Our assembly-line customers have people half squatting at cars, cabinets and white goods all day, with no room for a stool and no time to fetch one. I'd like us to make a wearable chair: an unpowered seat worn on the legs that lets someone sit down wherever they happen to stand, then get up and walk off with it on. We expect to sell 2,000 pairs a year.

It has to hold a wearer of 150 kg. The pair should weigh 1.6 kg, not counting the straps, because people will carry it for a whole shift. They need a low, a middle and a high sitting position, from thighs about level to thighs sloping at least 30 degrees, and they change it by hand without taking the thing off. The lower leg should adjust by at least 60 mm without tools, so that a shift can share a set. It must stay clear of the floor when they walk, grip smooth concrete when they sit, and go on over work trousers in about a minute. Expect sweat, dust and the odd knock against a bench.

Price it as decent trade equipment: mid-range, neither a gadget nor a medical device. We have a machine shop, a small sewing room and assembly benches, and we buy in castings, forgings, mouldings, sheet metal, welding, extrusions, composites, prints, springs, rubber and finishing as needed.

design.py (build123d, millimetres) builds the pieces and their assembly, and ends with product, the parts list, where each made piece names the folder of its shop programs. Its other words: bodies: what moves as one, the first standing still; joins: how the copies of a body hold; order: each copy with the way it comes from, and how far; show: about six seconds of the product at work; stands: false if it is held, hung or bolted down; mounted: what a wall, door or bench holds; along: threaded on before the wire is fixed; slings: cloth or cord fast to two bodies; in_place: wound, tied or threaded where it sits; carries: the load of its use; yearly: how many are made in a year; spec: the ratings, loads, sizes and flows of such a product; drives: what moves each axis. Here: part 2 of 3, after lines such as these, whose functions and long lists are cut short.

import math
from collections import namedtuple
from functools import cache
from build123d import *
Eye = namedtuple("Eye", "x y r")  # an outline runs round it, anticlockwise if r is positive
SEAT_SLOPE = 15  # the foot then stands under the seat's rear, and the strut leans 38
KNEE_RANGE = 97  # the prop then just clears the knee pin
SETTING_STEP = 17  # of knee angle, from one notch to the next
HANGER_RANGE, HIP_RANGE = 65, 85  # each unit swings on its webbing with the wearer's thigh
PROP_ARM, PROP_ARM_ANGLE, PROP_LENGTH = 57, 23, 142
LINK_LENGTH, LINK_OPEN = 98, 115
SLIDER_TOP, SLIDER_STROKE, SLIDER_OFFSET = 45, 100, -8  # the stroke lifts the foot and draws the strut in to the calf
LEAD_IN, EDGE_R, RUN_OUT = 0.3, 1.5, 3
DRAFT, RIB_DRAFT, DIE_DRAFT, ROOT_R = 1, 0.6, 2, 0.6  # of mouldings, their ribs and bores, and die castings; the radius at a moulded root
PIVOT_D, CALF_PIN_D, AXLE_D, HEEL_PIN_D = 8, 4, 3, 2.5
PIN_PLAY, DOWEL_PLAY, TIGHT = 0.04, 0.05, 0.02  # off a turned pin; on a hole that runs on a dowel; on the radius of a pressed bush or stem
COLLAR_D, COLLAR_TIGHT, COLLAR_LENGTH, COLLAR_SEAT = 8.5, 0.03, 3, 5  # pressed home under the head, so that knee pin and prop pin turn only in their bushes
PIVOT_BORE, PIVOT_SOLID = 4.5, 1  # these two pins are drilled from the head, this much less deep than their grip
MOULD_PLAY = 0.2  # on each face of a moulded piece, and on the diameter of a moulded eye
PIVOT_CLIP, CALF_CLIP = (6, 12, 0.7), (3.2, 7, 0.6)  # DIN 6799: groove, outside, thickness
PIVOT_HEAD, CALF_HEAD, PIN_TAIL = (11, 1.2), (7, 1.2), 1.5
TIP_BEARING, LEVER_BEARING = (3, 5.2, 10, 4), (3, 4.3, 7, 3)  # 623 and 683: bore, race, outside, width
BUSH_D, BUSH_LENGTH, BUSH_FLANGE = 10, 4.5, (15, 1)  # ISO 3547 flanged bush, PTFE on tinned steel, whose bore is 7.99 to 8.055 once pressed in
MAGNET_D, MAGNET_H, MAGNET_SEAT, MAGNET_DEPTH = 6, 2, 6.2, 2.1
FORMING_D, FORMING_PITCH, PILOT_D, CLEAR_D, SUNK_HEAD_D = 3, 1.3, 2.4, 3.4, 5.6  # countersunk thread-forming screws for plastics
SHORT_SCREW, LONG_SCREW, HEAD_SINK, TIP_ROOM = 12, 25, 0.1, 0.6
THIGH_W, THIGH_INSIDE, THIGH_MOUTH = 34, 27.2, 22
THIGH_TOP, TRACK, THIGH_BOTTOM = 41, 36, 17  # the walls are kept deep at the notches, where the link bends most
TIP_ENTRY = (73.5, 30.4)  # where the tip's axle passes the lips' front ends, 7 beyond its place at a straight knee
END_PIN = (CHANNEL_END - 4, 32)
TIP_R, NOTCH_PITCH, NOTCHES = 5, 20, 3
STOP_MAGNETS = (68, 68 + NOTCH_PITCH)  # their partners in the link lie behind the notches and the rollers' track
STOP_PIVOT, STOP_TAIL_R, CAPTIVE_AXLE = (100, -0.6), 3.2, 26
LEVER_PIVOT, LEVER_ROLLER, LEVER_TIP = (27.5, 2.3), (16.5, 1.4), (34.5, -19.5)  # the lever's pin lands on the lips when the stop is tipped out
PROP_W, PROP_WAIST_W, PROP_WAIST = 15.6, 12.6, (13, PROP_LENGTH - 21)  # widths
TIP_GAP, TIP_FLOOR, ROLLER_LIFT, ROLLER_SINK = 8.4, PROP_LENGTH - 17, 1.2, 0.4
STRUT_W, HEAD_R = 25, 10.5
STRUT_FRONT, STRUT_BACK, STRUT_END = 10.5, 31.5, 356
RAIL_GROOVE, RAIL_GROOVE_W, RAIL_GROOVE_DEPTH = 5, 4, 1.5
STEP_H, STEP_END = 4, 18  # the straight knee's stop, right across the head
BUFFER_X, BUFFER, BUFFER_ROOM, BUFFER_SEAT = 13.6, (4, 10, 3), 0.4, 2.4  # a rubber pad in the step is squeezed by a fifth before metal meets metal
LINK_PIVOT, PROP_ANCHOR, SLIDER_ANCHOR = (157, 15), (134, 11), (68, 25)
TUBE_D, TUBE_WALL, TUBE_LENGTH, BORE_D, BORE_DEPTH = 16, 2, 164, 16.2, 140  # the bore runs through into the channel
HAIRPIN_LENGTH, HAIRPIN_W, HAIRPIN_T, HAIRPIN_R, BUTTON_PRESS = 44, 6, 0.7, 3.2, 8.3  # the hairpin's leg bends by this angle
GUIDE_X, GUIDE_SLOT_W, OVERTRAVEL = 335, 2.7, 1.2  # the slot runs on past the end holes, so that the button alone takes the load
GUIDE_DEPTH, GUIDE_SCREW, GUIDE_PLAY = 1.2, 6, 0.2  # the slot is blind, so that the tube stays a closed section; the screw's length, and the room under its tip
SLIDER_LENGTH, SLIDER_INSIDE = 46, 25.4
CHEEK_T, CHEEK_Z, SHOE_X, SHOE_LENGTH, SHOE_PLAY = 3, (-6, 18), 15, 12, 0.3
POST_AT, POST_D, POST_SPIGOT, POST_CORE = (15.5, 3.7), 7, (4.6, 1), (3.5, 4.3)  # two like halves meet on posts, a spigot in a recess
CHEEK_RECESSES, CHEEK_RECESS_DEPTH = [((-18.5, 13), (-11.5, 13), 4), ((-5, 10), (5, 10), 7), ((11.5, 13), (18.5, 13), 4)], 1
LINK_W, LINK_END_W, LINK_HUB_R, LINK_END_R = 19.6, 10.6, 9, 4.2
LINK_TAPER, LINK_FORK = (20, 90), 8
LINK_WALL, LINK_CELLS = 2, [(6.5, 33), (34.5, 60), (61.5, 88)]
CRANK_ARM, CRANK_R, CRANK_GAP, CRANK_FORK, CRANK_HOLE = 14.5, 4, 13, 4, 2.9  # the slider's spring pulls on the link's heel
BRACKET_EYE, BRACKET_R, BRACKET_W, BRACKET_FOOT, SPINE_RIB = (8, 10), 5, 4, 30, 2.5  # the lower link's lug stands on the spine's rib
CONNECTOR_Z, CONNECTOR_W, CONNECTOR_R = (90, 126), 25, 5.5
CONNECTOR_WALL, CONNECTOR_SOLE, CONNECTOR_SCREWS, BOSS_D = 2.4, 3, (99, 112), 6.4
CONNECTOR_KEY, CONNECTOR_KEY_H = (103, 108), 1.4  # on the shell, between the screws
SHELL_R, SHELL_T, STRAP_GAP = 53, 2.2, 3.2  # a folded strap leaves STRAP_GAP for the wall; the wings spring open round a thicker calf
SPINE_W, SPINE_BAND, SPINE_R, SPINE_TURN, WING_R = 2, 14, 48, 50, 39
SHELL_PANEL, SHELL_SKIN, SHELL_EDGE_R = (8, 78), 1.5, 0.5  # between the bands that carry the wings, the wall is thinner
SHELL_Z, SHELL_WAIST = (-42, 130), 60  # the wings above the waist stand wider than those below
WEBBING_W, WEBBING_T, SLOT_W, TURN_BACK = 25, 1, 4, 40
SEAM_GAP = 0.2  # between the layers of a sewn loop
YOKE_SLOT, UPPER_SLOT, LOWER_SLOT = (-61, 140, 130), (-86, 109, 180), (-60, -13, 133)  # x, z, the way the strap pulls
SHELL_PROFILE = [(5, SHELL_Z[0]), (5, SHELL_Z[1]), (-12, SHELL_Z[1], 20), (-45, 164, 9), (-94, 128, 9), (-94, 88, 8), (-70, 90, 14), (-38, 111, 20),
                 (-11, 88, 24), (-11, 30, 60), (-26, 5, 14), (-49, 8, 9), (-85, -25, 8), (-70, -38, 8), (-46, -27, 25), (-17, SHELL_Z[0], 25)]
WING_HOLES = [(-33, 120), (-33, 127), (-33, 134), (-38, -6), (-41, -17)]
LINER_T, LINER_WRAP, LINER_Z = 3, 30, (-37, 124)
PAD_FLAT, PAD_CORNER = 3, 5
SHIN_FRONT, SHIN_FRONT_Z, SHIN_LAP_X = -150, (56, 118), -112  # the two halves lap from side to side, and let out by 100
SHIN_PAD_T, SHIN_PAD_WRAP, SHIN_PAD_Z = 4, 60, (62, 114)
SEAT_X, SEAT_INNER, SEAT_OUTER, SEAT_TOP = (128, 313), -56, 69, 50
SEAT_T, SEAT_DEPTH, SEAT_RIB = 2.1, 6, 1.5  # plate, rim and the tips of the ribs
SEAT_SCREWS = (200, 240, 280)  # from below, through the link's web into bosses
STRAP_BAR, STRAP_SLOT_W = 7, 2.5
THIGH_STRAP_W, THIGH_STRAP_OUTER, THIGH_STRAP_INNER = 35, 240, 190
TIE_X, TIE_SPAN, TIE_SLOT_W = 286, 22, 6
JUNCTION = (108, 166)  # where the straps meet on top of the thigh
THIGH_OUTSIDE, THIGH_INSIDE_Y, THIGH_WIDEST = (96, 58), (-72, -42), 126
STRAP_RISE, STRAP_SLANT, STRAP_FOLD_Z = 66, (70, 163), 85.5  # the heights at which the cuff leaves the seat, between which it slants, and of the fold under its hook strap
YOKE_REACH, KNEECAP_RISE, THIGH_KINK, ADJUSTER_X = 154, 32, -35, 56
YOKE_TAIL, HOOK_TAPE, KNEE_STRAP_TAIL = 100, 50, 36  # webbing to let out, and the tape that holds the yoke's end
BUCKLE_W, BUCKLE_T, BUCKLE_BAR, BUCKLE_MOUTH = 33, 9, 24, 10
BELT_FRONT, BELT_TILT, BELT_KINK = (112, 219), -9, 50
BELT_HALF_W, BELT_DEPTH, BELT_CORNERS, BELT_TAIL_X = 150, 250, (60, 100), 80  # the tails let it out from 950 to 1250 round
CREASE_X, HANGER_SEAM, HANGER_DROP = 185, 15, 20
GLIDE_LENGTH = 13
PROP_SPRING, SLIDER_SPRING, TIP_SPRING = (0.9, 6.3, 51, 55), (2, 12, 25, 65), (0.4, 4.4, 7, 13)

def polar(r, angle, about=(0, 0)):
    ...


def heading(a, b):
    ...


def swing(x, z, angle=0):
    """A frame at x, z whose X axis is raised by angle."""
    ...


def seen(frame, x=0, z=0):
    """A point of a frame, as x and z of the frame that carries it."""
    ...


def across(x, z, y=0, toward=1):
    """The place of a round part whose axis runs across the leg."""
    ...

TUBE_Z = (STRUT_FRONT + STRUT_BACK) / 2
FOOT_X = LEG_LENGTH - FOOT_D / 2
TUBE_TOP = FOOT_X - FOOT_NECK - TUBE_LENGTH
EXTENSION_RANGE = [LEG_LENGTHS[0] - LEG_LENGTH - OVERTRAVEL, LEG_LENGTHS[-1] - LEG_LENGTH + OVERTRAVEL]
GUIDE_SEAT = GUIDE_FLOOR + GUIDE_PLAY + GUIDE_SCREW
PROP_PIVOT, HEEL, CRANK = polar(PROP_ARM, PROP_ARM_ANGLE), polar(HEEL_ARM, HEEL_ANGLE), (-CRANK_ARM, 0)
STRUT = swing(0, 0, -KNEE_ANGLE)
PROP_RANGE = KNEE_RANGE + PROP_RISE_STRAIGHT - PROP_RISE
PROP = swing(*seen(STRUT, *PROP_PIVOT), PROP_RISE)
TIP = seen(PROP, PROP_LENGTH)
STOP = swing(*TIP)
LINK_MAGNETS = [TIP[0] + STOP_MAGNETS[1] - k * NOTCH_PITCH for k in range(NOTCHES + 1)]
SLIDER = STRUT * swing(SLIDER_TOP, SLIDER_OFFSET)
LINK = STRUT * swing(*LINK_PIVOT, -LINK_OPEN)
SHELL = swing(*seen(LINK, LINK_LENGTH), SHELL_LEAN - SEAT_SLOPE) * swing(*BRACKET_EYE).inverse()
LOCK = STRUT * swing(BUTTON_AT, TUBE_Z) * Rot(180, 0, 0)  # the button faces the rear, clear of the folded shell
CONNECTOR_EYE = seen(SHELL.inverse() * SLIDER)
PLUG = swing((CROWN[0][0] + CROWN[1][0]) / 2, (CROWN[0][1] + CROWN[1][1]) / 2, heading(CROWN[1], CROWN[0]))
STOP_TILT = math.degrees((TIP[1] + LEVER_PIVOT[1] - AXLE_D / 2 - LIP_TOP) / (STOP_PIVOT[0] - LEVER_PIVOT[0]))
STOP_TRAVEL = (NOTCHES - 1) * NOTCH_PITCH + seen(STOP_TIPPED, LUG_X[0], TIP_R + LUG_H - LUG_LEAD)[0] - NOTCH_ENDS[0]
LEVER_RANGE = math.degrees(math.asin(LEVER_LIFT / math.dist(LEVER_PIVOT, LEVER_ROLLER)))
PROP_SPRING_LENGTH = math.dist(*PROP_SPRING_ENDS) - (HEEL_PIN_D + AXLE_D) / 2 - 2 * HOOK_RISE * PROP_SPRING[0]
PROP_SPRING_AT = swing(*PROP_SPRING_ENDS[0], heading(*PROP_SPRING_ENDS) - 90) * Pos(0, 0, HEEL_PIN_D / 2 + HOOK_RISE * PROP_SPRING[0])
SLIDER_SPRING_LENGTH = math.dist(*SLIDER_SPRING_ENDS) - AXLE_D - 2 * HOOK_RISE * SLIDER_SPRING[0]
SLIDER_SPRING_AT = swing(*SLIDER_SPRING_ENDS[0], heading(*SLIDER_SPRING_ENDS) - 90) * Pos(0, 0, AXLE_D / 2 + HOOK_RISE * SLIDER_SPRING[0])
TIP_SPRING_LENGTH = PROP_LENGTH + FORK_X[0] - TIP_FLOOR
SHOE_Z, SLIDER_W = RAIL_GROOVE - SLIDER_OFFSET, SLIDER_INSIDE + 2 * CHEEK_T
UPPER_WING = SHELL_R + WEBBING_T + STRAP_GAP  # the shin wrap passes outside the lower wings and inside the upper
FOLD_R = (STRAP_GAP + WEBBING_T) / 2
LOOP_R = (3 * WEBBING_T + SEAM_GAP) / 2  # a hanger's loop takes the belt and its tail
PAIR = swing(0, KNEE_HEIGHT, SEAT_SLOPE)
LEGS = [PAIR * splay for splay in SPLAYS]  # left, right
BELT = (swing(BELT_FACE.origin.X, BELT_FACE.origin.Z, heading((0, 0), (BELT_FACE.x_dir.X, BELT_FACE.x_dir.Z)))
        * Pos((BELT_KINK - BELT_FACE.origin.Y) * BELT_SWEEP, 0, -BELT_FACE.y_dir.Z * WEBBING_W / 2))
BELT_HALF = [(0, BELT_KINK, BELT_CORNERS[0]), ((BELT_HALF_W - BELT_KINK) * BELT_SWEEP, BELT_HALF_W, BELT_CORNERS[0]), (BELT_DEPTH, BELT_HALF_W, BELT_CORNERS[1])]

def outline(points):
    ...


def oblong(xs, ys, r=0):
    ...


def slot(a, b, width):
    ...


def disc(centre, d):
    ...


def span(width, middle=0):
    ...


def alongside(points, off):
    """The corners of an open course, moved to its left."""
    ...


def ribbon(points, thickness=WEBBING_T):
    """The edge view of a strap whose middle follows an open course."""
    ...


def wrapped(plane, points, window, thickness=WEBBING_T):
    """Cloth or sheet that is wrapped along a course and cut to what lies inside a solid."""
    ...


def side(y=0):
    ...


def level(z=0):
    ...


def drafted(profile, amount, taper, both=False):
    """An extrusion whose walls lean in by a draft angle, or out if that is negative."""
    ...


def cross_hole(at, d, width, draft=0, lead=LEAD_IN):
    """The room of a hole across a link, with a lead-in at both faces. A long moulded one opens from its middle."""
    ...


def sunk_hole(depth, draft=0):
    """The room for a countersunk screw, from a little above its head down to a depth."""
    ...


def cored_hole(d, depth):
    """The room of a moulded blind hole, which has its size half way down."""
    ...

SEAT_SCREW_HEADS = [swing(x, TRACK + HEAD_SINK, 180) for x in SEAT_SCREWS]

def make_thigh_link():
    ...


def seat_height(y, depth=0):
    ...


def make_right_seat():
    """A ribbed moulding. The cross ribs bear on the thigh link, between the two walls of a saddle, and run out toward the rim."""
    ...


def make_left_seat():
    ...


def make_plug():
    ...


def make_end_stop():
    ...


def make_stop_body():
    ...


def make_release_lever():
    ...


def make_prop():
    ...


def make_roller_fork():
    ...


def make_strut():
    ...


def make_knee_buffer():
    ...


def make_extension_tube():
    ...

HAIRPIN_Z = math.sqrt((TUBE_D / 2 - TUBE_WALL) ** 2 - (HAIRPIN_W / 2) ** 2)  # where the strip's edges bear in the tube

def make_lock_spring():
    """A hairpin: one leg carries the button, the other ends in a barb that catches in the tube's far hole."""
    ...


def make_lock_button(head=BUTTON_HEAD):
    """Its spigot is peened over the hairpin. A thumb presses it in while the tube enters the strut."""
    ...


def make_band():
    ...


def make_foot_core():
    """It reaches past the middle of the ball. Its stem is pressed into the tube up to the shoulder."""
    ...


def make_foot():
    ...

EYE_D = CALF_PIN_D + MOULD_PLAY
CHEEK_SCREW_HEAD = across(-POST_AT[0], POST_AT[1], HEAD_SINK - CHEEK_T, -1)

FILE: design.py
def make_slider_cheek():
    """Half of the slider. Its screw passes through one post, into the pilot of the other half."""
    ends, (x, z), reach = span(SLIDER_LENGTH), POST_AT, SLIDER_INSIDE / 2
    profile = [(ends[0], -2, 4), (0, CHEEK_Z[0], 40), (ends[1], -2, 4), (ends[1], CHEEK_Z[1], 5), (ends[0], CHEEK_Z[1], 5)]
    with BuildPart() as cheek:
        add(drafted(side() * outline(profile), CHEEK_T, DRAFT))
        fillet(cheek.edges().group_by(Axis.Y)[0], 0.8)
        with BuildSketch(side()):
            with Locations((-SHOE_X, SHOE_Z), (SHOE_X, SHOE_Z)):
                SlotOverall(SHOE_LENGTH, RAIL_GROOVE_W - SHOE_PLAY)
        extrude(amount=-RAIL_GROOVE_DEPTH)
        add([drafted(side() * disc((way * x, z), POST_D), -reach, RIB_DRAFT) for way in (-1, 1)])
        fillet([edge for edge in cheek.edges().filter_by(GeomType.CIRCLE) if edge.is_closed and abs(edge.radius - POST_D / 2) < 0.01], ROOT_R)
        add(drafted(side(reach) * disc(POST_AT, POST_SPIGOT[0]), -POST_SPIGOT[1], 15))
        with Locations(across(-x, z, reach)):
            Hole((POST_SPIGOT[0] + MOULD_PLAY) / 2, POST_SPIGOT[1] + MOULD_PLAY)
        add([across(x, z, reach + POST_SPIGOT[1]) * cored_hole(PILOT_D, POST_SPIGOT[1] + HEAD_SINK + LONG_SCREW + TIP_ROOM - SLIDER_W / 2),
             across(x, z, -CHEEK_T, -1) * cored_hole(*POST_CORE)], mode=Mode.SUBTRACT)
        for recess in CHEEK_RECESSES:
            extrude(side(-CHEEK_T) * slot(*recess), -CHEEK_RECESS_DEPTH, mode=Mode.SUBTRACT)
        add([CHEEK_SCREW_HEAD * sunk_hole(SLIDER_W / 2, RIB_DRAFT), Pos(0, -CHEEK_T / 2, 0) * cross_hole((0, 0), EYE_D, CHEEK_T)], mode=Mode.SUBTRACT)
    return cheek.part


CONNECTOR_SCREW_HEADS = [swing(HEAD_SINK - SHELL_T, z, 90) for z in CONNECTOR_SCREWS]
CONNECTOR_PILOT = HEAD_SINK + SHORT_SCREW + TIP_ROOM - SHELL_T


def connector_sole():
    """What the shell's back, its key and the two screws take out of the connector."""
    with BuildPart() as sole:
        extrude(level(CONNECTOR_Z[0] - 5) * outline(alongside(shell_course(UPPER_WING), -SHELL_T / 2)), CONNECTOR_Z[1] - CONNECTOR_Z[0] + 10)
        extrude(side() * oblong((-1, CONNECTOR_KEY_H + MOULD_PLAY), (CONNECTOR_KEY[0] - MOULD_PLAY, CONNECTOR_KEY[1] + MOULD_PLAY)),
                SPINE_W / 2 + MOULD_PLAY, both=True)
        add([swing(-1, z, 90) * cored_hole(PILOT_D, CONNECTOR_PILOT + 1) for z in CONNECTOR_SCREWS])
    return sole.part


def make_upper_connector():
    """A block on the top of the shell, cored from both sides down to a middle web. Its eye pivots in the slider."""
    profile = outline([(-3, CONNECTOR_Z[0]), Eye(*CONNECTOR_EYE, CONNECTOR_R), (-3, CONNECTOR_Z[1])])
    with BuildSketch(side(-CONNECTOR_W / 2)) as mouth:
        add(profile)
        offset(amount=-CONNECTOR_WALL)
        add(oblong((CONNECTOR_SOLE, CONNECTOR_EYE[0] - EYE_D / 2 - CONNECTOR_WALL), CONNECTOR_Z), mode=Mode.INTERSECT)
        fillet(mouth.vertices(), 1.5)
    with BuildPart() as pockets:
        add(drafted(mouth.sketch, (CONNECTOR_WALL - CONNECTOR_W) / 2, DRAFT))
        fillet(pockets.edges().group_by(Axis.Y)[-1], 1)
        mirror(about=Plane.XZ)
        with BuildSketch(Plane.YZ):
            with Locations(*[(0, z) for z in CONNECTOR_SCREWS]):
                Circle(BOSS_D / 2)
        extrude(amount=CONNECTOR_PILOT + 1.5, mode=Mode.SUBTRACT)
    with BuildPart() as connector:
        add(drafted(side() * profile, CONNECTOR_W / 2, DRAFT, both=True))
        fillet([edge for k in (0, -1) for edge in connector.edges().group_by(Axis.Y)[k]], ROOT_R)
        add([pockets.part, connector_sole(), cross_hole(CONNECTOR_EYE, EYE_D, CONNECTOR_W, RIB_DRAFT)], mode=Mode.SUBTRACT)
    return connector.part


LINK_HOLES = [((0, 0), EYE_D, LINK_W), (CRANK, CRANK_HOLE, LINK_W), ((LINK_LENGTH, 0), EYE_D, LINK_END_W)]


def link_plan(wall=0):
    half = [(-2 * CRANK_ARM, LINK_W / 2 - wall), (LINK_TAPER[0], LINK_W / 2 - wall, 100), (LINK_TAPER[1], LINK_END_W / 2 - wall, 30), (LINK_LENGTH + 10, LINK_END_W / 2 - wall)]
    return outline(half + [(p[0], -p[1], *p[2:]) for p in half[::-1]])


def link_cells():
    with BuildSketch() as plan:
        add([oblong(xs, span(LINK_W)) for xs in LINK_CELLS])
        add(link_plan(LINK_WALL), mode=Mode.INTERSECT)
        fillet(plan.vertices().filter_by(lambda v: any(abs(v.X - x) < 0.01 for xs in LINK_CELLS for x in xs)), 1.5)
    with BuildPart() as cells:
        add(drafted(level(-LINK_HUB_R) * plan.sketch, 2 * LINK_HUB_R, RIB_DRAFT))
        extrude(side() * outline([(0, -2 * LINK_HUB_R), (LINK_LENGTH, -2 * LINK_HUB_R), (LINK_LENGTH, LINK_END_R - LINK_WALL), (0, LINK_HUB_R - LINK_WALL)]),
                LINK_W, both=True, mode=Mode.INTERSECT)
        fillet(cells.faces().filter_by(lambda face: face.normal_at().Z > 0.9).edges(), 1)
    return cells.part


def make_lower_link():
    hub = Eye(0, 0, LINK_HUB_R)
    with BuildPart() as link:
        add(drafted(link_plan(), LINK_HUB_R + 1, RIB_DRAFT, both=True))
        extrude(side(LINK_W) * outline([hub, Eye(LINK_LENGTH, 0, LINK_END_R), hub, Eye(*CRANK, CRANK_R)]), 2 * LINK_W, mode=Mode.INTERSECT)
        # the slider's spring hooks on inside one fork, and the shell's lug lies in the other
        for fork in (oblong((-3 * CRANK_ARM, CRANK_FORK), span(CRANK_GAP), 2), oblong((LINK_LENGTH - LINK_FORK, LINK_LENGTH + 20), span(BRACKET_W + 2 * MOULD_PLAY), 1)):
            add(drafted(fork, LINK_HUB_R + 1, -RIB_DRAFT, both=True), mode=Mode.SUBTRACT)
        add([link_cells(), *(cross_hole(*hole) for hole in LINK_HOLES)], mode=Mode.SUBTRACT)
    return link.part


def shell_course(half_width):
    """The middle of the shell's wall seen from above: round behind the calf, with wings that open by the draft."""
    y, flare = half_width - STRAP_GAP / 2, 30 * math.tan(math.radians(DRAFT))
    back = (-SHELL_T / 2, SPINE_W / 2 + SPINE_R * math.tan(math.radians(SPINE_TURN / 2)))
    corner = (back[0] - (y - flare - back[1]) * math.tan(math.radians(SPINE_TURN)), y - flare)
    half = [(*back, SPINE_R), (*corner, WING_R), polar(100, 180 - DRAFT, corner)]
    return [(p[0], -p[1], *p[2:]) for p in half[::-1]] + half


SHELL_HALVES = [(shell_course(UPPER_WING), 130), (shell_course(SHELL_R), -130)]  # each with its reach from the waist


def make_calf_shell():
    """A moulding, parted down its spine."""
    flat, (low, high) = SPINE_BAND / 2, SHELL_PANEL
    inside = [extrude(level(SHELL_WAIST) * outline(path), reach).solid() for path, reach in SHELL_HALVES]
    with BuildPart() as panels:
        extrude(level(low - 5) * ribbon(alongside(shell_course(SHELL_R), -SHELL_SKIN), SHELL_T), high - low + 10)
        with BuildSketch(Plane.YZ):
            add([outline([(way * flat, low, 5), (way * SHELL_R, low - 2), (way * SHELL_R, high + 2), (way * flat, high, 5)]) for way in (-1, 1)])
        extrude(amount=SHELL_R, both=True, mode=Mode.INTERSECT)
    with BuildPart() as shell:
        for path, reach in SHELL_HALVES:
            extrude(level(SHELL_WAIST) * ribbon(path, SHELL_T), reach)
        with BuildSketch(side()):
            add(outline(SHELL_PROFILE))
            offset(amount=UPPER_WING * math.tan(math.radians(DRAFT)))
        extrude(amount=UPPER_WING + 5, both=True, taper=DRAFT, mode=Mode.INTERSECT)
        rim = shell.faces().filter_by(lambda face: abs(abs(face.normal_at().Y) - math.sin(math.radians(DRAFT))) < 0.001)
        fillet(rim.edges().filter_by(lambda edge: not any(room.is_inside(edge @ 0.5) for room in inside)), SHELL_EDGE_R)
        add(panels.part, mode=Mode.SUBTRACT)
        with BuildSketch(side()):
            for x, z, pull in (YOKE_SLOT, UPPER_SLOT, LOWER_SLOT):
                with Locations(Location((x, z), pull)):
                    add(slot(*[(-SLOT_W / 2, end) for end in span(WEBBING_W)], SLOT_W))
            with Locations(*WING_HOLES):
                Circle(2)
        extrude(amount=UPPER_WING + 5, both=True, mode=Mode.SUBTRACT)
        # the spine's rib, the lower link's lug, and the key and screw holes of the upper connector
        root, foot = -SHELL_T / 2, span(BRACKET_FOOT, BRACKET_EYE[1])
        rib = [(root, SHELL_Z[0] + 2), (SPINE_RIB, SHELL_Z[0] + 12, 5), (SPINE_RIB, CONNECTOR_Z[0] - 6, 5), (root, CONNECTOR_Z[0])]
        extrude([side() * outline(rib), side() * oblong((root, CONNECTOR_KEY_H), CONNECTOR_KEY, ROOT_R)], SPINE_W / 2, both=True)
        add(drafted(side() * outline([(root, foot[0]), Eye(*BRACKET_EYE, BRACKET_R), (root, foot[1])]), BRACKET_W / 2, DRAFT, both=True))
        add([cross_hole(BRACKET_EYE, EYE_D, BRACKET_W), *(head * sunk_hole(SHELL_T) for head in CONNECTOR_SCREW_HEADS)], mode=Mode.SUBTRACT)
    return shell.part


def clevis_profile(d, grip, head, clip, collar=0):
    """Half the section of a headed pin with a groove for an E-clip: radius, and length from under the head."""
    r, groove = (d - PIN_PLAY) / 2, (grip + 0.2, grip + 0.25 + clip[2])
    end = groove[1] + PIN_TAIL
    neck = [(collar / 2, 0), (collar / 2, COLLAR_LENGTH - 0.5), (r, COLLAR_LENGTH)] if collar else [(r, 0)]
    return [(0, -head[1]), (head[0] / 2, -head[1]), (head[0] / 2, 0), *neck, (r, groove[0]), (clip[0] / 2, groove[0]), (clip[0] / 2, groove[1]),
            (r, groove[1]), (r, end - 0.4), (r - 0.4, end), (0, end)]


KNEE_PIN, PROP_PIN = (clevis_profile(PIVOT_D, grip, PIVOT_HEAD, PIVOT_CLIP, COLLAR_D + COLLAR_TIGHT) for grip in (THIGH_W, STRUT_W))
SLIDER_PIN, LINK_PIN, BRACKET_PIN = (clevis_profile(CALF_PIN_D, grip, CALF_HEAD, CALF_CLIP) for grip in (SLIDER_W, STRUT_W, LINK_END_W))


def turned(profile):
    with BuildPart() as piece:
        revolve(side() * outline(profile), Axis.Z)
    return piece.part


def pivot_pin(profile, grip):
    with BuildPart() as pin:
        revolve(side() * outline(profile), Axis.Z)
        with Locations(swing(0, -PIVOT_HEAD[1], 180)):
            Hole(PIVOT_BORE / 2, grip - PIVOT_SOLID)
    return pin.part


def make_knee_pin():
    return pivot_pin(KNEE_PIN, THIGH_W)


def make_prop_pin():
    return pivot_pin(PROP_PIN, STRUT_W)


def make_link_pin():
    return turned(LINK_PIN)


def make_slider_pin():
    return turned(SLIDER_PIN)


def make_bracket_pin():
    return turned(BRACKET_PIN)


# ---- Springs
def sleeve(bore, outside, length, start=0):
    return turned([(bore / 2, start), (outside / 2, start), (outside / 2, start + length), (bore / 2, start + length)])


def coil(spring, fitted):
    return sleeve(spring[1] - 2 * spring[0], spring[1], fitted)


def make_prop_spring():
    return coil(PROP_SPRING, PROP_SPRING_LENGTH)


def make_slider_spring():
    return coil(SLIDER_SPRING, SLIDER_SPRING_LENGTH)


def make_tip_spring():
    return coil(TIP_SPRING, TIP_SPRING_LENGTH)


# ---- Pads and straps
def pad(r, wrap, heights, thickness, flat=PAD_FLAT):
    """A foam pad inside a curve of radius r that passes through the origin and opens toward -X."""
    bend = r - thickness / 2
    corner = (-thickness / 2, flat + bend * math.tan(math.radians(wrap / 2)))
    end = polar(corner[1] - flat + PAD_CORNER + 0.5, 90 + wrap, corner)
    with BuildPart() as foam:
        extrude(level(heights[0]) * ribbon([(end[0], -end[1]), (corner[0], -corner[1], bend), (*corner, bend), end], thickness), heights[1] - heights[0])
        fillet(foam.edges().filter_by(lambda e: abs(e.length - thickness) < 0.01 and abs(abs(e.center().Y) - end[1]) < 0.01), PAD_CORNER)
    return foam.part


def make_calf_liner():
    return pad(SPINE_R - SHELL_T / 2, LINER_WRAP, LINER_Z, LINER_T, SPINE_W / 2)


def turn_back(y, way, curl=0):
    """A strap's end that arrives at y, folds round the bar of a slot toward way, and lies back along itself, curled round the shin by an angle."""
    back = y + 2 * way * FOLD_R
    corner = (2 * TURN_BACK / 3, back, abs(back) - PAD_FLAT)
    tail = [corner, polar(TURN_BACK / 3 + 3, -way * curl, corner)] if curl else [(TURN_BACK, back)]
    return ribbon([(1, y), Eye(0, y + way * FOLD_R, -way * FOLD_R), *tail])


def lap(a, b, gap, start, end):
    """A strap's tail from its tip: it lies beside the run from a to b, to the left if gap is positive."""
    foot = polar(gap + math.copysign(WEBBING_T, gap), heading(a, b) + 90, a)
    return [polar(end, heading(a, b), foot), (*polar(start, heading(a, b), foot), 10)]


SHIN_R = SHELL_R - PAD_FLAT  # of the inner half, round the front of the shin


def shin_half(way, layer):
    """It is sewn into two wings on one side and runs round the front of the shin, as the inner (0) or the outer (1) layer."""
    upper, lower, half = swing(*UPPER_SLOT), swing(*LOWER_SLOT), WEBBING_W / 2
    profile = [(SHIN_FRONT - 5, SHIN_FRONT_Z[0]), seen(lower, 1, half), seen(lower, 1, -half), (*seen(lower, 80, -half), 30), (*seen(upper, 22, half), 6),
               seen(upper, 1, half), seen(upper, 1, -half), (*seen(upper, 18, -half), 40), (SHIN_FRONT - 5, SHIN_FRONT_Z[1])]
    y, r, front = way * (SHELL_R + WEBBING_T / 2), SHIN_R + layer * WEBBING_T, SHIN_FRONT + (1 - layer) * WEBBING_T
    far = y - 2 * way * (r + PAD_FLAT)
    with BuildPart() as window:
        extrude(side() * outline(profile), UPPER_WING, both=True)
        extrude(level(-100) * oblong((SHIN_LAP_X, 0), sorted((0, -2 * y))), 300, mode=Mode.SUBTRACT)
    with BuildPart() as wrap:
        add(wrapped(level(-100), [(0, y), (front, y, r), (front, far, r), (0, far)], window.part))
        extrude(upper * turn_back(y, way, 30), half, both=True)
        extrude(lower * turn_back(y, -way), half, both=True)
    return wrap.part


def make_shin_wrap():
    return shin_half(1, 0)


def make_shin_hook_strap():
    return shin_half(-1, 1)


def make_shin_pad():
    return pad(SHIN_R - WEBBING_T / 2, SHIN_PAD_WRAP, SHIN_PAD_Z, SHIN_PAD_T)


YOKE, YOKE_Y = SHELL * swing(*YOKE_SLOT), UPPER_WING - STRAP_GAP - WEBBING_T / 2


def make_knee_strap():
    """A yoke round the knee, with a stem up the front of the thigh. One end is sewn into its wing; the other turns back on to hook-and-loop tape."""
    y, r, z = YOKE_Y, YOKE_Y - WEBBING_W / 2 - 2, JUNCTION[1] + WEBBING_T
    with BuildPart() as strap:
        extrude(YOKE * ribbon([(TURN_BACK, -y - 2 * FOLD_R), Eye(0, -y - FOLD_R, -FOLD_R), (YOKE_REACH, -y, r), (YOKE_REACH, y, r),
                               Eye(0, y + FOLD_R, -FOLD_R), (YOKE_TAIL, y + 2 * FOLD_R)]), WEBBING_W / 2, both=True)
        extrude(side() * ribbon([seen(YOKE, YOKE_REACH), (*seen(YOKE, YOKE_REACH, -KNEECAP_RISE), 60), (THIGH_KINK, z, 300),
                                 Eye(ADJUSTER_X - BUCKLE_BAR, z + FOLD_R, FOLD_R), (ADJUSTER_X - BUCKLE_BAR - KNEE_STRAP_TAIL, z + 2 * FOLD_R)]),
                WEBBING_W / 2, both=True)
    return strap.part


def make_adjuster_tab():
    """It is sewn round the bar of the adjuster's socket and on to the thigh strap, and carries the front hanger."""
    x, z = ADJUSTER_X + BUCKLE_BAR, JUNCTION[1] + WEBBING_T
    hem = z + WEBBING_T + SEAM_GAP
    with BuildPart() as tab:
        extrude(side() * ribbon([(CREASE_X + HANGER_SEAM, z), Eye(x, z + FOLD_R, -FOLD_R), (x + 7, z + 2 * FOLD_R, 6), (x + 13, hem, 6), (JUNCTION[0] + THIGH_STRAP_W / 2, hem)]),
                WEBBING_W / 2, both=True)
    return tab.part


BAR_R = (STRAP_BAR + WEBBING_T) / 2 - MOULD_PLAY  # the loops lie tight on the drafted bars
OUTER_BAR, INNER_BAR = (Eye(edge - way * STRAP_BAR / 2, seat_height(edge - way * STRAP_BAR / 2, SEAT_DEPTH) - 0.4, -way * BAR_R)
                        for edge, way in ((SEAT_OUTER, 1), (SEAT_INNER, -1)))
HOOK_RUN = [(OUTER_BAR.x - BAR_R, STRAP_RISE, 15), (THIGH_OUTSIDE[0], THIGH_WIDEST, 40), (THIGH_OUTSIDE[1], JUNCTION[1] + WEBBING_T, 56),
            (WEBBING_W / 2 + 6, JUNCTION[1] + WEBBING_T)]
INNER_RUN = [(INNER_BAR.x + BAR_R, STRAP_RISE - 8, 15), (THIGH_INSIDE_Y[0], THIGH_WIDEST, 45), (THIGH_INSIDE_Y[1], JUNCTION[1], 45),
             (-WEBBING_W / 2 - 4, JUNCTION[1])]


def cuff_room():
    """It slants from the seat's two slots forward to the top of the thigh."""
    low, high = STRAP_SLANT
    with BuildPart() as room:
        for x, way in ((THIGH_STRAP_OUTER, -1), (THIGH_STRAP_INNER, 1)):
            foot, head = span(THIGH_STRAP_W, x), span(THIGH_STRAP_W, JUNCTION[0])
            extrude(side() * outline([(foot[0], 0), (foot[1], 0), (foot[1], low + 2, 12), (head[1], high + 2), (head[1], high + 10),
                                      (head[0], high + 10), (head[0], high - 2, 4), (foot[0], low - 2, 5)]), way * 110)
    return room.part

def make_right_thigh_strap():
    """One end is sewn into the seat's inner slot. The other lies doubled under the hook strap."""
    outside, doubled = alongside(HOOK_RUN, WEBBING_T)[:-1], alongside(HOOK_RUN, WEBBING_T + 2 * LOOP_R)
    slope, lean = (THIGH_STRAP_OUTER - JUNCTION[0]) / (STRAP_SLANT[1] - STRAP_SLANT[0]), heading(*outside[:2])
    middle = polar((STRAP_FOLD_Z - outside[0][1]) / math.sin(math.radians(lean)), lean, outside[0])
    fold = Plane((THIGH_STRAP_OUTER - slope * (STRAP_FOLD_Z - STRAP_SLANT[0]), *middle),
                 x_dir=(-slope * math.sin(math.radians(lean)), *polar(1, lean)), z_dir=(0, *polar(1, lean + 90)))
    with BuildPart() as room:
        add(cuff_room())
        extrude(fold * oblong((-90, 0), span(90)), 20, both=True, mode=Mode.SUBTRACT)
    with BuildPart() as strap:
        add(wrapped(Plane.YZ, [*lap(*INNER_RUN[:2], SEAM_GAP, 20, 45), INNER_BAR, *INNER_RUN[:-1], *outside[::-1]], room.part))
        end = strap.faces().filter_by(GeomType.PLANE).sort_by(lambda face: (face.center() - fold.origin).length)[0]
        revolve(end, Axis(fold.origin + fold.z_dir * LOOP_R, fold.y_dir), 180)
        add(wrapped(Plane.YZ, doubled[::-1], Pos(fold.z_dir * 2 * LOOP_R) * room.part))
    return strap.part


def make_right_hook_strap():
    """It is sewn into the seat's outer slot, and is drawn up and pressed on to the thigh strap."""
    room = cuff_room()
    with BuildPart() as strap:
        add(wrapped(Plane.YZ, [*lap(*HOOK_RUN[:2], -SEAM_GAP, 15, 38), OUTER_BAR, *HOOK_RUN], room))
    return strap.part


def make_left_thigh_strap():
    return mirror(make_right_thigh_strap(), Plane.XZ)


def make_left_hook_strap():
    return mirror(make_right_hook_strap(), Plane.XZ)


def make_seat_tie():
    """A short loop of elastic webbing, its ends sewn together, that holds the two seats against each other."""
    top, bottom = seat_height(SEAT_INNER + 1) + WEBBING_T / 2, seat_height(SEAT_INNER + STRAP_BAR, SEAT_DEPTH) - WEBBING_T / 2
    y, r = TIE_SPAN / 2, (top - bottom) / 2
    with BuildPart() as tie:
        extrude(Plane.YZ * ribbon([(SEAM_GAP, bottom), Eye(y, top - r, r), Eye(-y, top - r, r), (-SEAM_GAP, bottom)]), WEBBING_W / 2, both=True)
    return tie.part


FRONT_LOOP = swing(*BELT_FRONT, BELT_TILT) * Pos(-(WEBBING_T + SEAM_GAP) / 2, 0, WEBBING_W / 2)
HANGER_BEND = seen(FRONT_LOOP, LOOP_R, -WEBBING_W - HANGER_DROP)
UNDER_BELT = swing(0, -WEBBING_W - GLIDE_LENGTH / 2 - 2, 90)  # a glide's place on its loop


def make_waist_belt():
    """Both ends run through the buckle's ladder locks and lie back along the belt, inside the loops of the front hangers."""
    tail = alongside([(0, BUCKLE_BAR), *BELT_HALF[:2], (BELT_TAIL_X, BELT_HALF_W)], WEBBING_T + SEAM_GAP)[:0:-1]
    half = [*tail, (-WEBBING_T - SEAM_GAP, BUCKLE_BAR + 16, 10), (-2 * FOLD_R, BUCKLE_BAR + 7, 10), Eye(-FOLD_R, BUCKLE_BAR, FOLD_R), *BELT_HALF]
    other = [Eye(p.x, -p.y, p.r) if isinstance(p, Eye) else (p[0], -p[1], *p[2:]) for p in half[::-1]]
    with BuildPart() as belt:
        extrude(ribbon(half + other), WEBBING_W / 2, both=True)
    return belt.part


def make_front_hanger():
    """It is sewn to the thigh's tab, and comes back over the belt through a glide, where its length is set."""
    foot = JUNCTION[1] + 2 * WEBBING_T
    path = [(CREASE_X + 1, foot), Eye(CREASE_X + HANGER_SEAM, foot + FOLD_R, FOLD_R), (*HANGER_BEND, 5), Eye(*seen(FRONT_LOOP), LOOP_R),
            seen(FRONT_LOOP, -LOOP_R, -WEBBING_W - HANGER_DROP)]
    with BuildPart() as hanger:
        extrude(side() * ribbon(path), WEBBING_W / 2, both=True)
    return hanger.part


# ---- Bought parts. The belt and both thighs have the same side-release buckle; X runs along the strap.
def buckle_eye(way, start, slots):
    """The ladder lock at the end of a buckle half: two rails, and bars between slots. The strap folds round the last."""
    end = BUCKLE_BAR + 4
    with BuildPart() as eye:
        extrude(oblong(sorted((way * start, way * end)), span(WEBBING_W + 2)), STRAP_GAP / 2, both=True)
        for x in slots:
            extrude(oblong(sorted((way * (x - SLOT_W + 0.5), way * x)), span(WEBBING_W + 2)), STRAP_GAP, both=True, mode=Mode.SUBTRACT)
        rail = outline([(way * start, -3.6), Eye(way * (end - 1), 0, way * 2.4), (way * start, 3.6)])
        for y in span(WEBBING_W + 3.5):
            extrude(side(y) * rail, 1.25, both=True)
    return eye.part


def make_buckle_socket():
    half = [(-18, BUCKLE_W / 2, 2), (-11, BUCKLE_W / 2, 3), (-7, 11, 5), (1, 11, 3), (3, BUCKLE_W / 2, 2), (BUCKLE_MOUTH, BUCKLE_W / 2, 2)]
    with BuildPart() as socket:
        extrude(outline(half + [(x, -y, r) for x, y, r in half[::-1]]), BUCKLE_T / 2, both=True)
        fillet(socket.edges().filter_by(Plane.XY), 1.4)
        add(buckle_eye(-1, 16, [BUCKLE_BAR]))
        extrude(oblong((-15, BUCKLE_MOUTH + 1), span(WEBBING_W + 3)), 2.7, both=True, mode=Mode.SUBTRACT)
        extrude(slot((-11, 0), (1, 0), 7), BUCKLE_T, both=True, mode=Mode.SUBTRACT)
    return socket.part


def make_buckle_plug():
    root = BUCKLE_MOUTH + 1
    with BuildPart() as plug:
        extrude(Plane.YZ.offset(BUCKLE_MOUTH) * oblong(span(BUCKLE_W), span(BUCKLE_T), 2), 3)
        add(buckle_eye(1, root, [BUCKLE_BAR - 6.5, BUCKLE_BAR]))
        with BuildSketch():
            add(slot((-6, 0), (BUCKLE_MOUTH, 0), 4))
            for way in (-1, 1):
                add(outline([(root, way * 11), (root, way * 13.6), (1.5, way * 13.6), (1.5, way * 16.2, 1), (-6, way * 16.2, 6), (-14, way * 9.5, 0.6), (-4, way * 11, 10)]))
        extrude(amount=2.5, both=True)
    return plug.part


def make_glide():
    """A hanger's two layers pass either side of its middle bar."""
    with BuildPart() as glide:
        extrude(Plane.YZ * oblong(span(WEBBING_W + 6), span(2 * LOOP_R + WEBBING_T + 2.4), 2), GLIDE_LENGTH / 2, both=True)
        for z in span(2 * LOOP_R):
            extrude(Plane.YZ * oblong(span(WEBBING_W + 1), span(WEBBING_T, z)), GLIDE_LENGTH, both=True, mode=Mode.SUBTRACT)
    return glide.part


def make_hook_tape():
    with BuildPart() as tape:
        extrude(side() * oblong((-HOOK_TAPE, 0), span(WEBBING_W)), STRAP_GAP / 2, both=True)
    return tape.part


def dowel(d, length):
    c = d / 10
    return turned([(0, 0), (d / 2 - c, 0), (d / 2, c), (d / 2, length - c), (d / 2 - c, length), (0, length)])


def screw(profile, key, top):
    with BuildPart() as piece:
        revolve(side() * outline(profile), Axis.Z)
        with BuildSketch(level(top)):
            RegularPolygon(key / 2, 6, major_radius=False)
        extrude(amount=-0.55 * key, mode=Mode.SUBTRACT)
    return piece.part


def button_screw(d, length):
    head, high, key = {2.5: (4.7, 1.4, 1.5), 3: (5.7, 1.65, 2)}[d]  # ISO 7380
    return screw([(0, -length), (d / 2, -length), (d / 2, 0), (head / 2, 0), (head / 2, 0.15 * high), (0.38 * head, 0.75 * high, d / 2),
                  (0.21 * head, high), (0, high)], key, high)


def forming_screw(length):
    r, head = FORMING_D / 2, SUNK_HEAD_D / 2
    return screw([(0, -length), (r - 0.5, -length), (r, 0.8 - length), (r, r - head), (head, 0), (0, 0)], 2, 0)


def e_clip(groove, outside, thickness):
    with BuildPart() as clip:
        with BuildSketch():
            Circle(outside / 2)
            Circle(groove / 2, mode=Mode.SUBTRACT)
            add(oblong((0, outside), span(0.85 * groove)), mode=Mode.SUBTRACT)
        extrude(amount=thickness)
    return clip.part


def make_bush():
    r, outside, (flange, t) = PIVOT_D / 2, BUSH_D / 2 + TIGHT, BUSH_FLANGE
    return turned([(r, -BUSH_LENGTH), (outside - LEAD_IN, -BUSH_LENGTH), (outside, 0.5 - BUSH_LENGTH), (outside, 0), (flange / 2, 0), (flange / 2, t), (r, t)])


def both(piece, *places):
    """The copies of a piece in the left unit, then in the right."""
    return [leg * place * piece for leg in LEGS for place in places or [Pos()]]


def pinned(frame, d, length, *points):
    return both(dowel(d, length), *[frame * across(*at, -length / 2) for at in points])


if __name__ == "__main__":
    tip_roller = PROP * across(PROP_LENGTH, 0, -TIP_BEARING[3] / 2)
    lever_roller = STOP * across(*LEVER_ROLLER, -LEVER_BEARING[3] / 2)
    foot = STRUT * swing(FOOT_X, TUBE_Z, 90)
    magnet = turned([(0, 0), (MAGNET_D / 2, 0), (MAGNET_D / 2, MAGNET_H), (0, MAGNET_H)])
    cheeks = [SLIDER * Rot(0, 0, turn) * Pos(0, -SLIDER_INSIDE / 2, 0) for turn in (0, 180)]
    adjuster = Pos(ADJUSTER_X, 0, JUNCTION[1] + WEBBING_T + FOLD_R) * Rot(0, 0, 180)
    buckle = BELT * swing(-FOLD_R, 0, 90) * Rot(0, 0, 90)
    assembly = Compound(children=[
        *both(make_thigh_link()),  # Thigh link
        LEGS[0] * make_left_seat(),  # Left seat-1
        LEGS[1] * make_right_seat(),  # Right seat-1
        *both(forming_screw(SHORT_SCREW), *SEAT_SCREW_HEADS),  # Seat screw
        *both(make_plug(), PLUG),  # Plug
        *both(magnet, *[Pos(x, 0, TRACK + MAGNET_DEPTH - MAGNET_H) for x in LINK_MAGNETS]),  # Link magnet
        *both(make_end_stop()),  # End stop
        *pinned(Pos(), AXLE_D, THIGH_W - 2, END_PIN),  # End pin
        *both(make_stop_body(), STOP),  # Stop body
        *both(magnet, *[STOP * Pos(x, 0, TIP_R - MAGNET_DEPTH) for x in STOP_MAGNETS]),  # Stop magnet
        *pinned(STOP, AXLE_D, CAPTIVE_AXLE, STOP_PIVOT),  # Stop axle
        *pinned(STOP, AXLE_D, CAPTIVE_AXLE, LEVER_PIVOT),  # Lever pin
        *both(make_release_lever(), STOP),  # Release lever
        *pinned(STOP, AXLE_D, 6, LEVER_ROLLER),  # Lever axle
        *both(sleeve(*LEVER_BEARING[:2], LEVER_BEARING[3]), lever_roller),  # Lever bearing inner
        *both(sleeve(*LEVER_BEARING[1:]), lever_roller),  # Lever bearing outer
        *both(make_knee_pin(), across(0, 0, THIGH_W / 2, -1)),  # Knee pin
        *both(e_clip(*PIVOT_CLIP), across(0, 0, -THIGH_W / 2 - 0.22, -1)),  # Knee clip
        *both(make_bush(), *[across(0, 0, way * STRUT_W / 2, way) for way in (-1, 1)]),  # Knee bush
        *both(make_strut(), STRUT),  # Strut
        *both(make_knee_buffer(), STRUT * Pos(BUFFER_X, 0, BUFFER_SEAT - STEP_H - BUFFER[2])),  # Knee buffer
        *both(make_prop_pin(), STRUT * across(*PROP_PIVOT, STRUT_W / 2, -1)),  # Prop pin
        *both(e_clip(*PIVOT_CLIP), STRUT * across(*PROP_PIVOT, -STRUT_W / 2 - 0.22, -1)),  # Prop clip
        *both(make_link_pin(), STRUT * across(*LINK_PIVOT, STRUT_W / 2, -1)),  # Link pin
        *both(e_clip(*CALF_CLIP), STRUT * across(*LINK_PIVOT, -STRUT_W / 2 - 0.22, -1)),  # Link clip
        *pinned(STRUT, AXLE_D, 24, PROP_ANCHOR, SLIDER_ANCHOR),  # Anchor pin
        *both(make_prop(), PROP),  # Prop
        *both(make_bush(), *[PROP * across(0, 0, way * PROP_W / 2, way) for way in (-1, 1)]),  # Prop bush
        *pinned(PROP, HEEL_PIN_D, 16, HEEL),  # Heel pin
        *both(make_prop_spring(), PROP_SPRING_AT),  # Prop spring
        *both(make_roller_fork(), PROP * swing(PROP_LENGTH, 0)),  # Roller fork
        *both(make_tip_spring(), PROP * swing(TIP_FLOOR, 0, -90)),  # Tip spring
        *pinned(PROP, AXLE_D, CAPTIVE_AXLE, (PROP_LENGTH, 0)),  # Tip axle
        *both(sleeve(*TIP_BEARING[:2], TIP_BEARING[3]), tip_roller),  # Tip bearing inner
        *both(sleeve(*TIP_BEARING[1:]), tip_roller),  # Tip bearing outer
        *both(make_extension_tube(), STRUT * swing(TUBE_TOP, TUBE_Z)),  # Extension tube
        *both(make_lock_spring(), LOCK),  # Lock spring
        *both(make_lock_button(), LOCK * Pos(0, 0, -HAIRPIN_Z)),  # Lock button
        *both(make_band(), STRUT * swing(0, TUBE_Z)),  # Band
        *both(button_screw(2.5, GUIDE_SCREW), STRUT * across(GUIDE_X, TUBE_Z, GUIDE_SEAT)),  # Guide screw
        *both(make_foot_core(), foot),  # Foot core
        *both(make_foot(), foot),  # Foot
        *both(make_slider_cheek(), *cheeks),  # Slider cheek
        *both(forming_screw(LONG_SCREW), *[cheek * CHEEK_SCREW_HEAD for cheek in cheeks]),  # Cheek screw
        *both(make_slider_spring(), SLIDER_SPRING_AT),  # Slider spring
        *both(make_slider_pin(), SLIDER * across(0, 0, SLIDER_W / 2, -1)),  # Slider pin
        *both(e_clip(*CALF_CLIP), SLIDER * across(0, 0, -SLIDER_W / 2 - 0.22, -1)),  # Slider clip
        *both(make_lower_link(), LINK),  # Lower link
        *pinned(LINK, AXLE_D, 18, CRANK),  # Crank pin
        *both(make_bracket_pin(), SHELL * across(*BRACKET_EYE, LINK_END_W / 2, -1)),  # Bracket pin
        *both(e_clip(*CALF_CLIP), SHELL * across(*BRACKET_EYE, -LINK_END_W / 2 - 0.22, -1) * Rot(0, 0, 90)),  # Bracket clip
        *both(make_upper_connector(), SHELL),  # Upper connector
        *both(forming_screw(SHORT_SCREW), *[SHELL * head for head in CONNECTOR_SCREW_HEADS]),  # Connector screw
        *both(make_calf_shell(), SHELL),  # Calf shell
        *both(make_calf_liner(), SHELL * Pos(-SHELL_T, 0, 0)),  # Calf liner
        *both(make_shin_wrap(), SHELL),  # Shin wrap
        *both(make_shin_hook_strap(), SHELL),  # Shin hook strap
        *both(make_shin_pad(), SHELL * Pos(SHIN_FRONT + 1.5 * WEBBING_T, WEBBING_T / 2, 0) * Rot(0, 0, 180)),  # Shin pad
        *both(make_knee_strap()),  # Knee strap
        *both(make_hook_tape(), YOKE * Pos(YOKE_TAIL, YOKE_Y + FOLD_R, 0)),  # Hook tape
        *both(make_buckle_plug(), adjuster),  # Adjuster
        *both(make_buckle_socket(), adjuster),  # Adjuster socket
        *both(make_adjuster_tab()),  # Adjuster tab
        LEGS[0] * make_left_thigh_strap(),  # Left thigh strap-1
        LEGS[1] * make_right_thigh_strap(),  # Right thigh strap-1
        LEGS[0] * make_left_hook_strap(),  # Left hook strap-1
        LEGS[1] * make_right_hook_strap(),  # Right hook strap-1
        PAIR * Pos(TIE_X, 0, 0) * make_seat_tie(),  # Seat tie-1
        *both(make_front_hanger()),  # Front hanger
        *both(make_glide(), FRONT_LOOP * UNDER_BELT),  # Front glide
        BELT * make_waist_belt(),  # Waist belt-1
        buckle * make_buckle_socket(),  # Buckle socket-1
        buckle * make_buckle_plug(),  # Buckle plug-1
    ])


def risen(angle):
    """The webbing's two bends when the thigh has swung down by an angle."""
    drop = min(HANGER_RANGE, round(angle * HANGER_RANGE / (90 - SEAT_SLOPE)))
    return {"hanger": drop, "hip fold": drop + angle}


STANDING = risen(90 - SEAT_SLOPE) | {"knee": 90, "calf slider": 87}  # thigh link and shell are upright, and the knee is off its stop


def spot(frame, x=0, z=0, y=0):
    return list((frame * Pos(x, y, z)).position)


def along(frame, x=0, z=0, y=0):
    return list((frame * Pos(x, y, z)).position - frame.position)


def leg_unit(k):
    """Bodies, joints and order of assembly of the left (0) or the right (1) unit."""
    hand, leg = ("left", "right")[k], LEGS[k]
    strut, prop, stop, slider, link, shell = (leg * frame for frame in (STRUT, PROP, STOP, SLIDER, LINK, SHELL))
    seat, thigh_strap, hook_strap = (f"{hand.title()} {name}-1" for name in ("seat", "thigh strap", "hook strap"))
    left, right, up = along(leg, y=-1), along(leg, y=1), along(leg, z=1)

    def own(name):
        return f"{hand} {name}"

    def one(*names):
        return [f"{name}-{k + 1}" for name in names]

    def many(name, count):
        return [f"{name}-{k * count + i + 1}" for i in range(count)]

    def joint(name, kind, on, moves, at, axis, **more):
        return {"name": own(name), "type": kind, "on": on if on == "belt" else own(on), "moves": own(moves), "at": at, "axis": axis, **more}

    def put(copies, way=None, travel=40, **more):
        return {"put": copies, **({"from": way, "travel": travel} if way else {}), **more}

    def group(name, *steps):
        return {"group": own(name), "steps": list(steps)}

    def built(name):
        return ["@" + own(name)]

    bushes, prop_bushes, cheeks, cheek_screws = many("Knee bush", 2), many("Prop bush", 2), many("Slider cheek", 2), many("Cheek screw", 2)
    bodies = {
        "webbing": one("Front hanger"),
        "thigh": [seat, thigh_strap, hook_strap, *one("Thigh link", "Plug", "End stop", "End pin", "Knee pin", "Knee clip"),
                  *one("Knee strap", "Hook tape", "Adjuster", "Adjuster socket", "Adjuster tab"), *many("Seat screw", len(SEAT_SCREWS)),
                  *many("Link magnet", 4), *["Seat tie-1"][k:]],
        "stop": [*one("Stop body", "Stop axle", "Lever pin"), *many("Stop magnet", 2)],
        "lever": one("Release lever", "Lever axle", "Lever bearing inner"),
        "lever roller": one("Lever bearing outer"),
        "strut": [*one("Strut", "Prop pin", "Prop clip", "Link pin", "Link clip", "Band", "Guide screw", "Prop spring", "Slider spring", "Knee buffer"),
                  *bushes, *many("Anchor pin", 2)],
        "prop": [*one("Prop", "Heel pin", "Tip spring"), *prop_bushes],
        "roller fork": one("Roller fork", "Tip axle", "Tip bearing inner"),
        "tip roller": one("Tip bearing outer"),
        "extension": one("Extension tube", "Lock spring", "Lock button", "Foot core", "Foot"),
        "slider": [*one("Slider pin", "Slider clip"), *cheeks, *cheek_screws],
        "calf link": one("Lower link", "Crank pin", "Bracket pin", "Bracket clip"),
        "calf shell": [*one("Calf shell", "Upper connector", "Calf liner", "Shin wrap", "Shin hook strap", "Shin pad"), *many("Connector screw", 2)],
    }
    standing = {own(name): STANDING[name] for name in ("hanger", "hip fold", "knee")}
    released = {own("knee"): 3 * SETTING_STEP, own("selector.turn"): STOP_TILT}
    return {
        "bodies": {own(name): copies for name, copies in bodies.items()},
        "joins": [
            *[[*one(a, b), "press"] for a, b in (
                ("End pin", "Thigh link"), ("Stop axle", "Stop body"), ("Lever pin", "Stop body"),
                ("Lever axle", "Release lever"), ("Lever bearing inner", "Lever axle"), ("Knee pin", "Thigh link"), ("Prop pin", "Strut"),
                ("Heel pin", "Prop"), ("Crank pin", "Lower link"), ("Tip axle", "Roller fork"), ("Tip bearing inner", "Tip axle"),
                ("Foot core", "Extension tube"))],
            [*one("Foot", "Foot core"), "overmould"],
            *[[copy, *one("Prop"), "press"] for copy in prop_bushes],
            *[[copy, *one("Strut"), "press"] for copy in bushes + many("Anchor pin", 2)],
            *[[copy, *one("Thigh link"), "glue"] for copy in many("Link magnet", 4)],
            *[[copy, *one("Stop body"), "glue"] for copy in many("Stop magnet", 2)],
            [*one("Lock button", "Lock spring"), "stake"], [*one("Lock button", "Extension tube"), "snap"], [*one("Lock spring", "Extension tube"), "snap"],
            [*one("Plug", "Thigh link"), "glue"], [*one("Calf liner", "Calf shell"), "glue"], [*one("Knee buffer", "Strut"), "glue"],
            [*one("Adjuster", "Knee strap"), "clamp"],
            # each cuff is two straps, held at one end only, that lap and close on each other by hook and loop
            [*one("Shin wrap", "Calf shell"), "sew"], [*one("Shin hook strap", "Calf shell"), "sew"], [thigh_strap, seat, "sew"], [hook_strap, seat, "sew"],
            [*one("Knee strap", "Calf shell"), "sew"], [*one("Hook tape", "Knee strap"), "sew"],
            [*one("Adjuster tab", "Adjuster socket"), "sew"],
            [*one("Shin pad", "Shin wrap"), "sew"], [*one("Adjuster tab"), thigh_strap, "sew"], [*one("Front hanger", "Adjuster tab"), "sew"],
            ["Seat tie-1", seat, "sew"],
            # the hanger's other end is a loop that its glide closes; it hangs on the belt, and slides as that is let out
            [*one("Front hanger"), "Waist belt-1", "rests"], [*one("Front glide", "Front hanger"), "clamp"],
        ],
        "joints": [
            # the unit hangs free on its webbing and follows the thigh
            joint("hanger", "hinge", "belt", "webbing", spot(leg, *HANGER_BEND), [0, 1, 0], range=[0, HANGER_RANGE], flexes=one("Front hanger")[0], holds_by="load"),
            joint("hip fold", "hinge", "webbing", "thigh", spot(leg, CREASE_X, JUNCTION[1] + WEBBING_T), [0, -1, 0], range=[0, HANGER_RANGE + HIP_RANGE],
                  after={own("hanger"): HANGER_RANGE}, flexes=one("Adjuster tab")[0], holds_by="load"),
            joint("knee", "hinge", "thigh", "strut", spot(leg), right, range=[0, KNEE_RANGE], holds_by="load"),
            joint("prop pivot", "hinge", "strut", "prop", spot(prop), left, range=[0, PROP_RANGE]),
            joint("roller lift", "slide", "prop", "roller fork", spot(stop), along(prop, 1), range=[0, ROLLER_LIFT], after={own("knee"): SETTING_STEP},
                  holds_by="load"),
            joint("tip roller", "hinge", "roller fork", "tip roller", spot(stop), right),
            joint("selector", "turn-slide", "thigh", "stop", spot(stop, *STOP_PIVOT), along(leg, -1), about=left,
                  range={"slide": [0, STOP_TRAVEL], "turn": [0, STOP_TILT]}, after=released, holds_by=one("Stop body", "Thigh link")),
            joint("release lever", "hinge", "stop", "lever", spot(stop, *LEVER_PIVOT), right, range=[0, LEVER_RANGE], after=released, holds_by="hand"),
            joint("lever roller", "hinge", "lever", "lever roller", spot(stop, *LEVER_ROLLER), right),
            joint("calf slider", "slide", "strut", "slider", spot(slider), along(slider, 1), range=[0, SLIDER_STROKE], after=standing,
                  holds_by="load"),
            joint("upper calf pivot", "hinge", "slider", "calf shell", spot(slider), left, range=[-9, 21]),
            joint("lower calf pivot", "hinge", "strut", "calf link", spot(link), left, range=[0, 78]),
            joint("foot extension", "slide", "strut", "extension", spot(strut, STRUT_END, TUBE_Z), along(strut, 1),
                  range=EXTENSION_RANGE, after={own("button"): BUTTON_PRESS}, holds_by=one("Strut", "Lock button")),
        ],
        # the hairpin's whole leg bends, and the button goes straight in
        "limbs": [{"name": own("button"), "of": one("Lock spring")[0], "with": one("Lock button"), "box": [[-6, -4, -7], [HAIRPIN_LENGTH - 2, 4, -1]],
                   "at": spot(leg * LOCK, HAIRPIN_LENGTH - 2, 0.5 - TUBE_D / 2), "axis": left, "range": [0, BUTTON_PRESS]}],
        "loops": [
            {"between": [own("calf link"), own("calf shell")], "at": spot(link, LINK_LENGTH), "axis": right},
        ],
        "followers": [{"joint": own("prop pivot"), "between": one("Tip bearing outer", "Thigh link"), "toward": 1}],
        "stops": [
            {"joint": own("knee"), "at": 0, "between": one("Prop", "Stop body")},
            {"joint": own("knee"), "at": KNEE_RANGE, "between": one("Strut", "Thigh link")},
            {"joint": own("selector.slide"), "at": 0, "between": one("Stop body", "End stop")},
            {"joint": own("selector.slide"), "at": STOP_TRAVEL, "between": one("Stop body", "Thigh link")},
            *[{"joint": own("calf slider"), "at": at, "between": [cheeks[0], *one("Strut")]} for at in (0, SLIDER_STROKE)],
            *[{"joint": own("foot extension"), "at": at, "between": one("Extension tube", "Guide screw")} for at in EXTENSION_RANGE],
        ],
        "bends": [one("Knee buffer", "Thigh link")],
        "springs": [
            {"copy": one("Prop spring")[0], "from": [own("prop"), spot(leg * PROP_SPRING_AT)], "to": [own("strut"), spot(leg * PROP_SPRING_AT, z=PROP_SPRING_LENGTH)]},
            {"copy": one("Slider spring")[0], "from": [own("calf link"), spot(leg * SLIDER_SPRING_AT)],
             "to": [own("strut"), spot(leg * SLIDER_SPRING_AT, z=SLIDER_SPRING_LENGTH)]},
            {"copy": one("Tip spring")[0], "from": [own("prop"), spot(prop, TIP_FLOOR)], "to": [own("roller fork"), spot(prop, TIP_FLOOR + TIP_SPRING_LENGTH)]},
        ],
        "slings": [[*one("Knee strap"), own("thigh"), own("calf shell")]],
        "order": [
            group("lever set", put(one("Release lever")), put(one("Lever bearing inner", "Lever bearing outer"), up), put(one("Lever axle"), left)),
            group("selector", put(one("Stop body")), put(many("Stop magnet", 2), up), put(one("Stop axle"), left),
                  put(built("lever set"), along(leg, -0.25, 1)), put(one("Lever pin"), left)),
            group("prop set", put(one("Prop")), put(prop_bushes[:1], left), put(prop_bushes[1:], right), put(one("Heel pin"), left),
                  put(one("Tip spring"), along(prop, 1)), put(one("Roller fork"), along(prop, 1)),
                  put(one("Tip bearing inner", "Tip bearing outer"), along(prop, 1)), put(one("Tip axle"), left)),
            # the tip's axle enters its grooves at their front end, which the knee's stop then keeps it from
            group("thigh set", put(one("Thigh link")), put(many("Link magnet", 4), along(leg, z=-1)),
                  put([seat], up), put(many("Seat screw", len(SEAT_SCREWS)), along(leg, z=-1)),
                  put(built("selector"), along(leg, 1), 150, turn={"at": spot(stop, *STOP_PIVOT), "axis": left, "angle": STOP_TILT - 0.1}),
                  put(one("End stop"), along(leg, 1), 50), put(one("End pin"), left),
                  put(built("prop set"), along(leg, -1), 160, path=[along(leg, TIP_ENTRY[0] - TIP[0], TIP_ENTRY[1] - TIP[1]), along(leg, z=-60)]),
                  put(one("Plug"), along(leg * PLUG, z=1))),
            group("lock", put(one("Lock spring")), put(one("Lock button"), along(strut, z=1))),
            group("foot", put(one("Foot core")), put(one("Foot"), along(strut, 1))),
            group("link set", put(one("Lower link")), put(one("Crank pin"), left)),
            group("strut set", put(one("Strut")), put(bushes[:1], left), put(bushes[1:], right), put(many("Anchor pin", 2), left),
                  put(one("Knee buffer"), along(strut, z=-1)), put(one("Band"), along(strut, 1))),
            group("shell set", put(one("Calf shell")), put(one("Upper connector"), along(shell, 1)), put(many("Connector screw", 2), along(shell, -1), 110),
                  put(one("Calf liner"), along(shell, -1), 110)),
            group("unit", put(one("Extension tube")), put(built("foot"), along(strut, 1)), put(built("lock"), along(strut, -1), 70),
                  put(built("strut set"), along(strut, -1), 120), put(one("Guide screw"), right),
                  put(built("thigh set"), along(leg, 0.3, 1), 120), put(one("Knee pin"), right, 50), put(one("Knee clip"), along(leg, -1)),
                  put(one("Prop pin"), right), put(one("Prop clip"), along(strut, -1), 15),
                  put(one("Prop spring"), along(strut, 1), 60, path=[along(strut, 22, 0), along(strut, 40, 60)]),
                  put(built("link set"), along(link, 1)), put(one("Link pin"), right), put(one("Link clip"), along(strut, -1), 15),
                  put(one("Slider spring"), along(strut, z=1)),
                  put(cheeks[:1], left), put(cheeks[1:], right), put(cheek_screws[:1], left), put(cheek_screws[1:], right),
                  put(built("shell set"), along(shell, -1), 60), put(one("Slider pin", "Bracket pin"), right),
                  put(one("Slider clip"), along(slider, -1), 8), put(one("Bracket clip"), along(shell, z=-1), 15),
                  put(one("Shin wrap"), in_place="threaded"), put(one("Shin pad"), along(shell, z=1), 100), put(one("Shin hook strap"), in_place="threaded"),
                  put([thigh_strap], in_place="threaded"), put([hook_strap], in_place="threaded"), put(one("Knee strap"), in_place="threaded"),
                  put(one("Hook tape"), along(leg * YOKE, z=1)), put(one("Adjuster", "Adjuster socket"), along=one("Knee strap")[0]),
                  put(one("Adjuster tab"), in_place="threaded")),
            put(built("unit"), right if k else None, 200),
        ],
    }


def formed(length):
    return {"bought": f"countersunk thread-forming screw for plastics {FORMING_D} x {length}", "material": "bolt steel 23MnB4", "finish": "black zinc steel",
            "threads": [{"male": True, "d": FORMING_D, "pitch": -FORMING_PITCH, "from": [0, 0, (FORMING_D - SUNK_HEAD_D) / 2], "to": [0, 0, -length]}]}


def made(name, material, finish, **more):
    return {name: {"folder": name.lower().replace(" ", "_"), "material": material, "finish": finish, **more}}


ALLOY, ANODISED, GREY, CLOTH = "aluminium 7075-T6", "black anodised", "#b4b6b8 plastic", "black fabric"
NYLON, BLACK = "PA6-GF30", "black plastic"
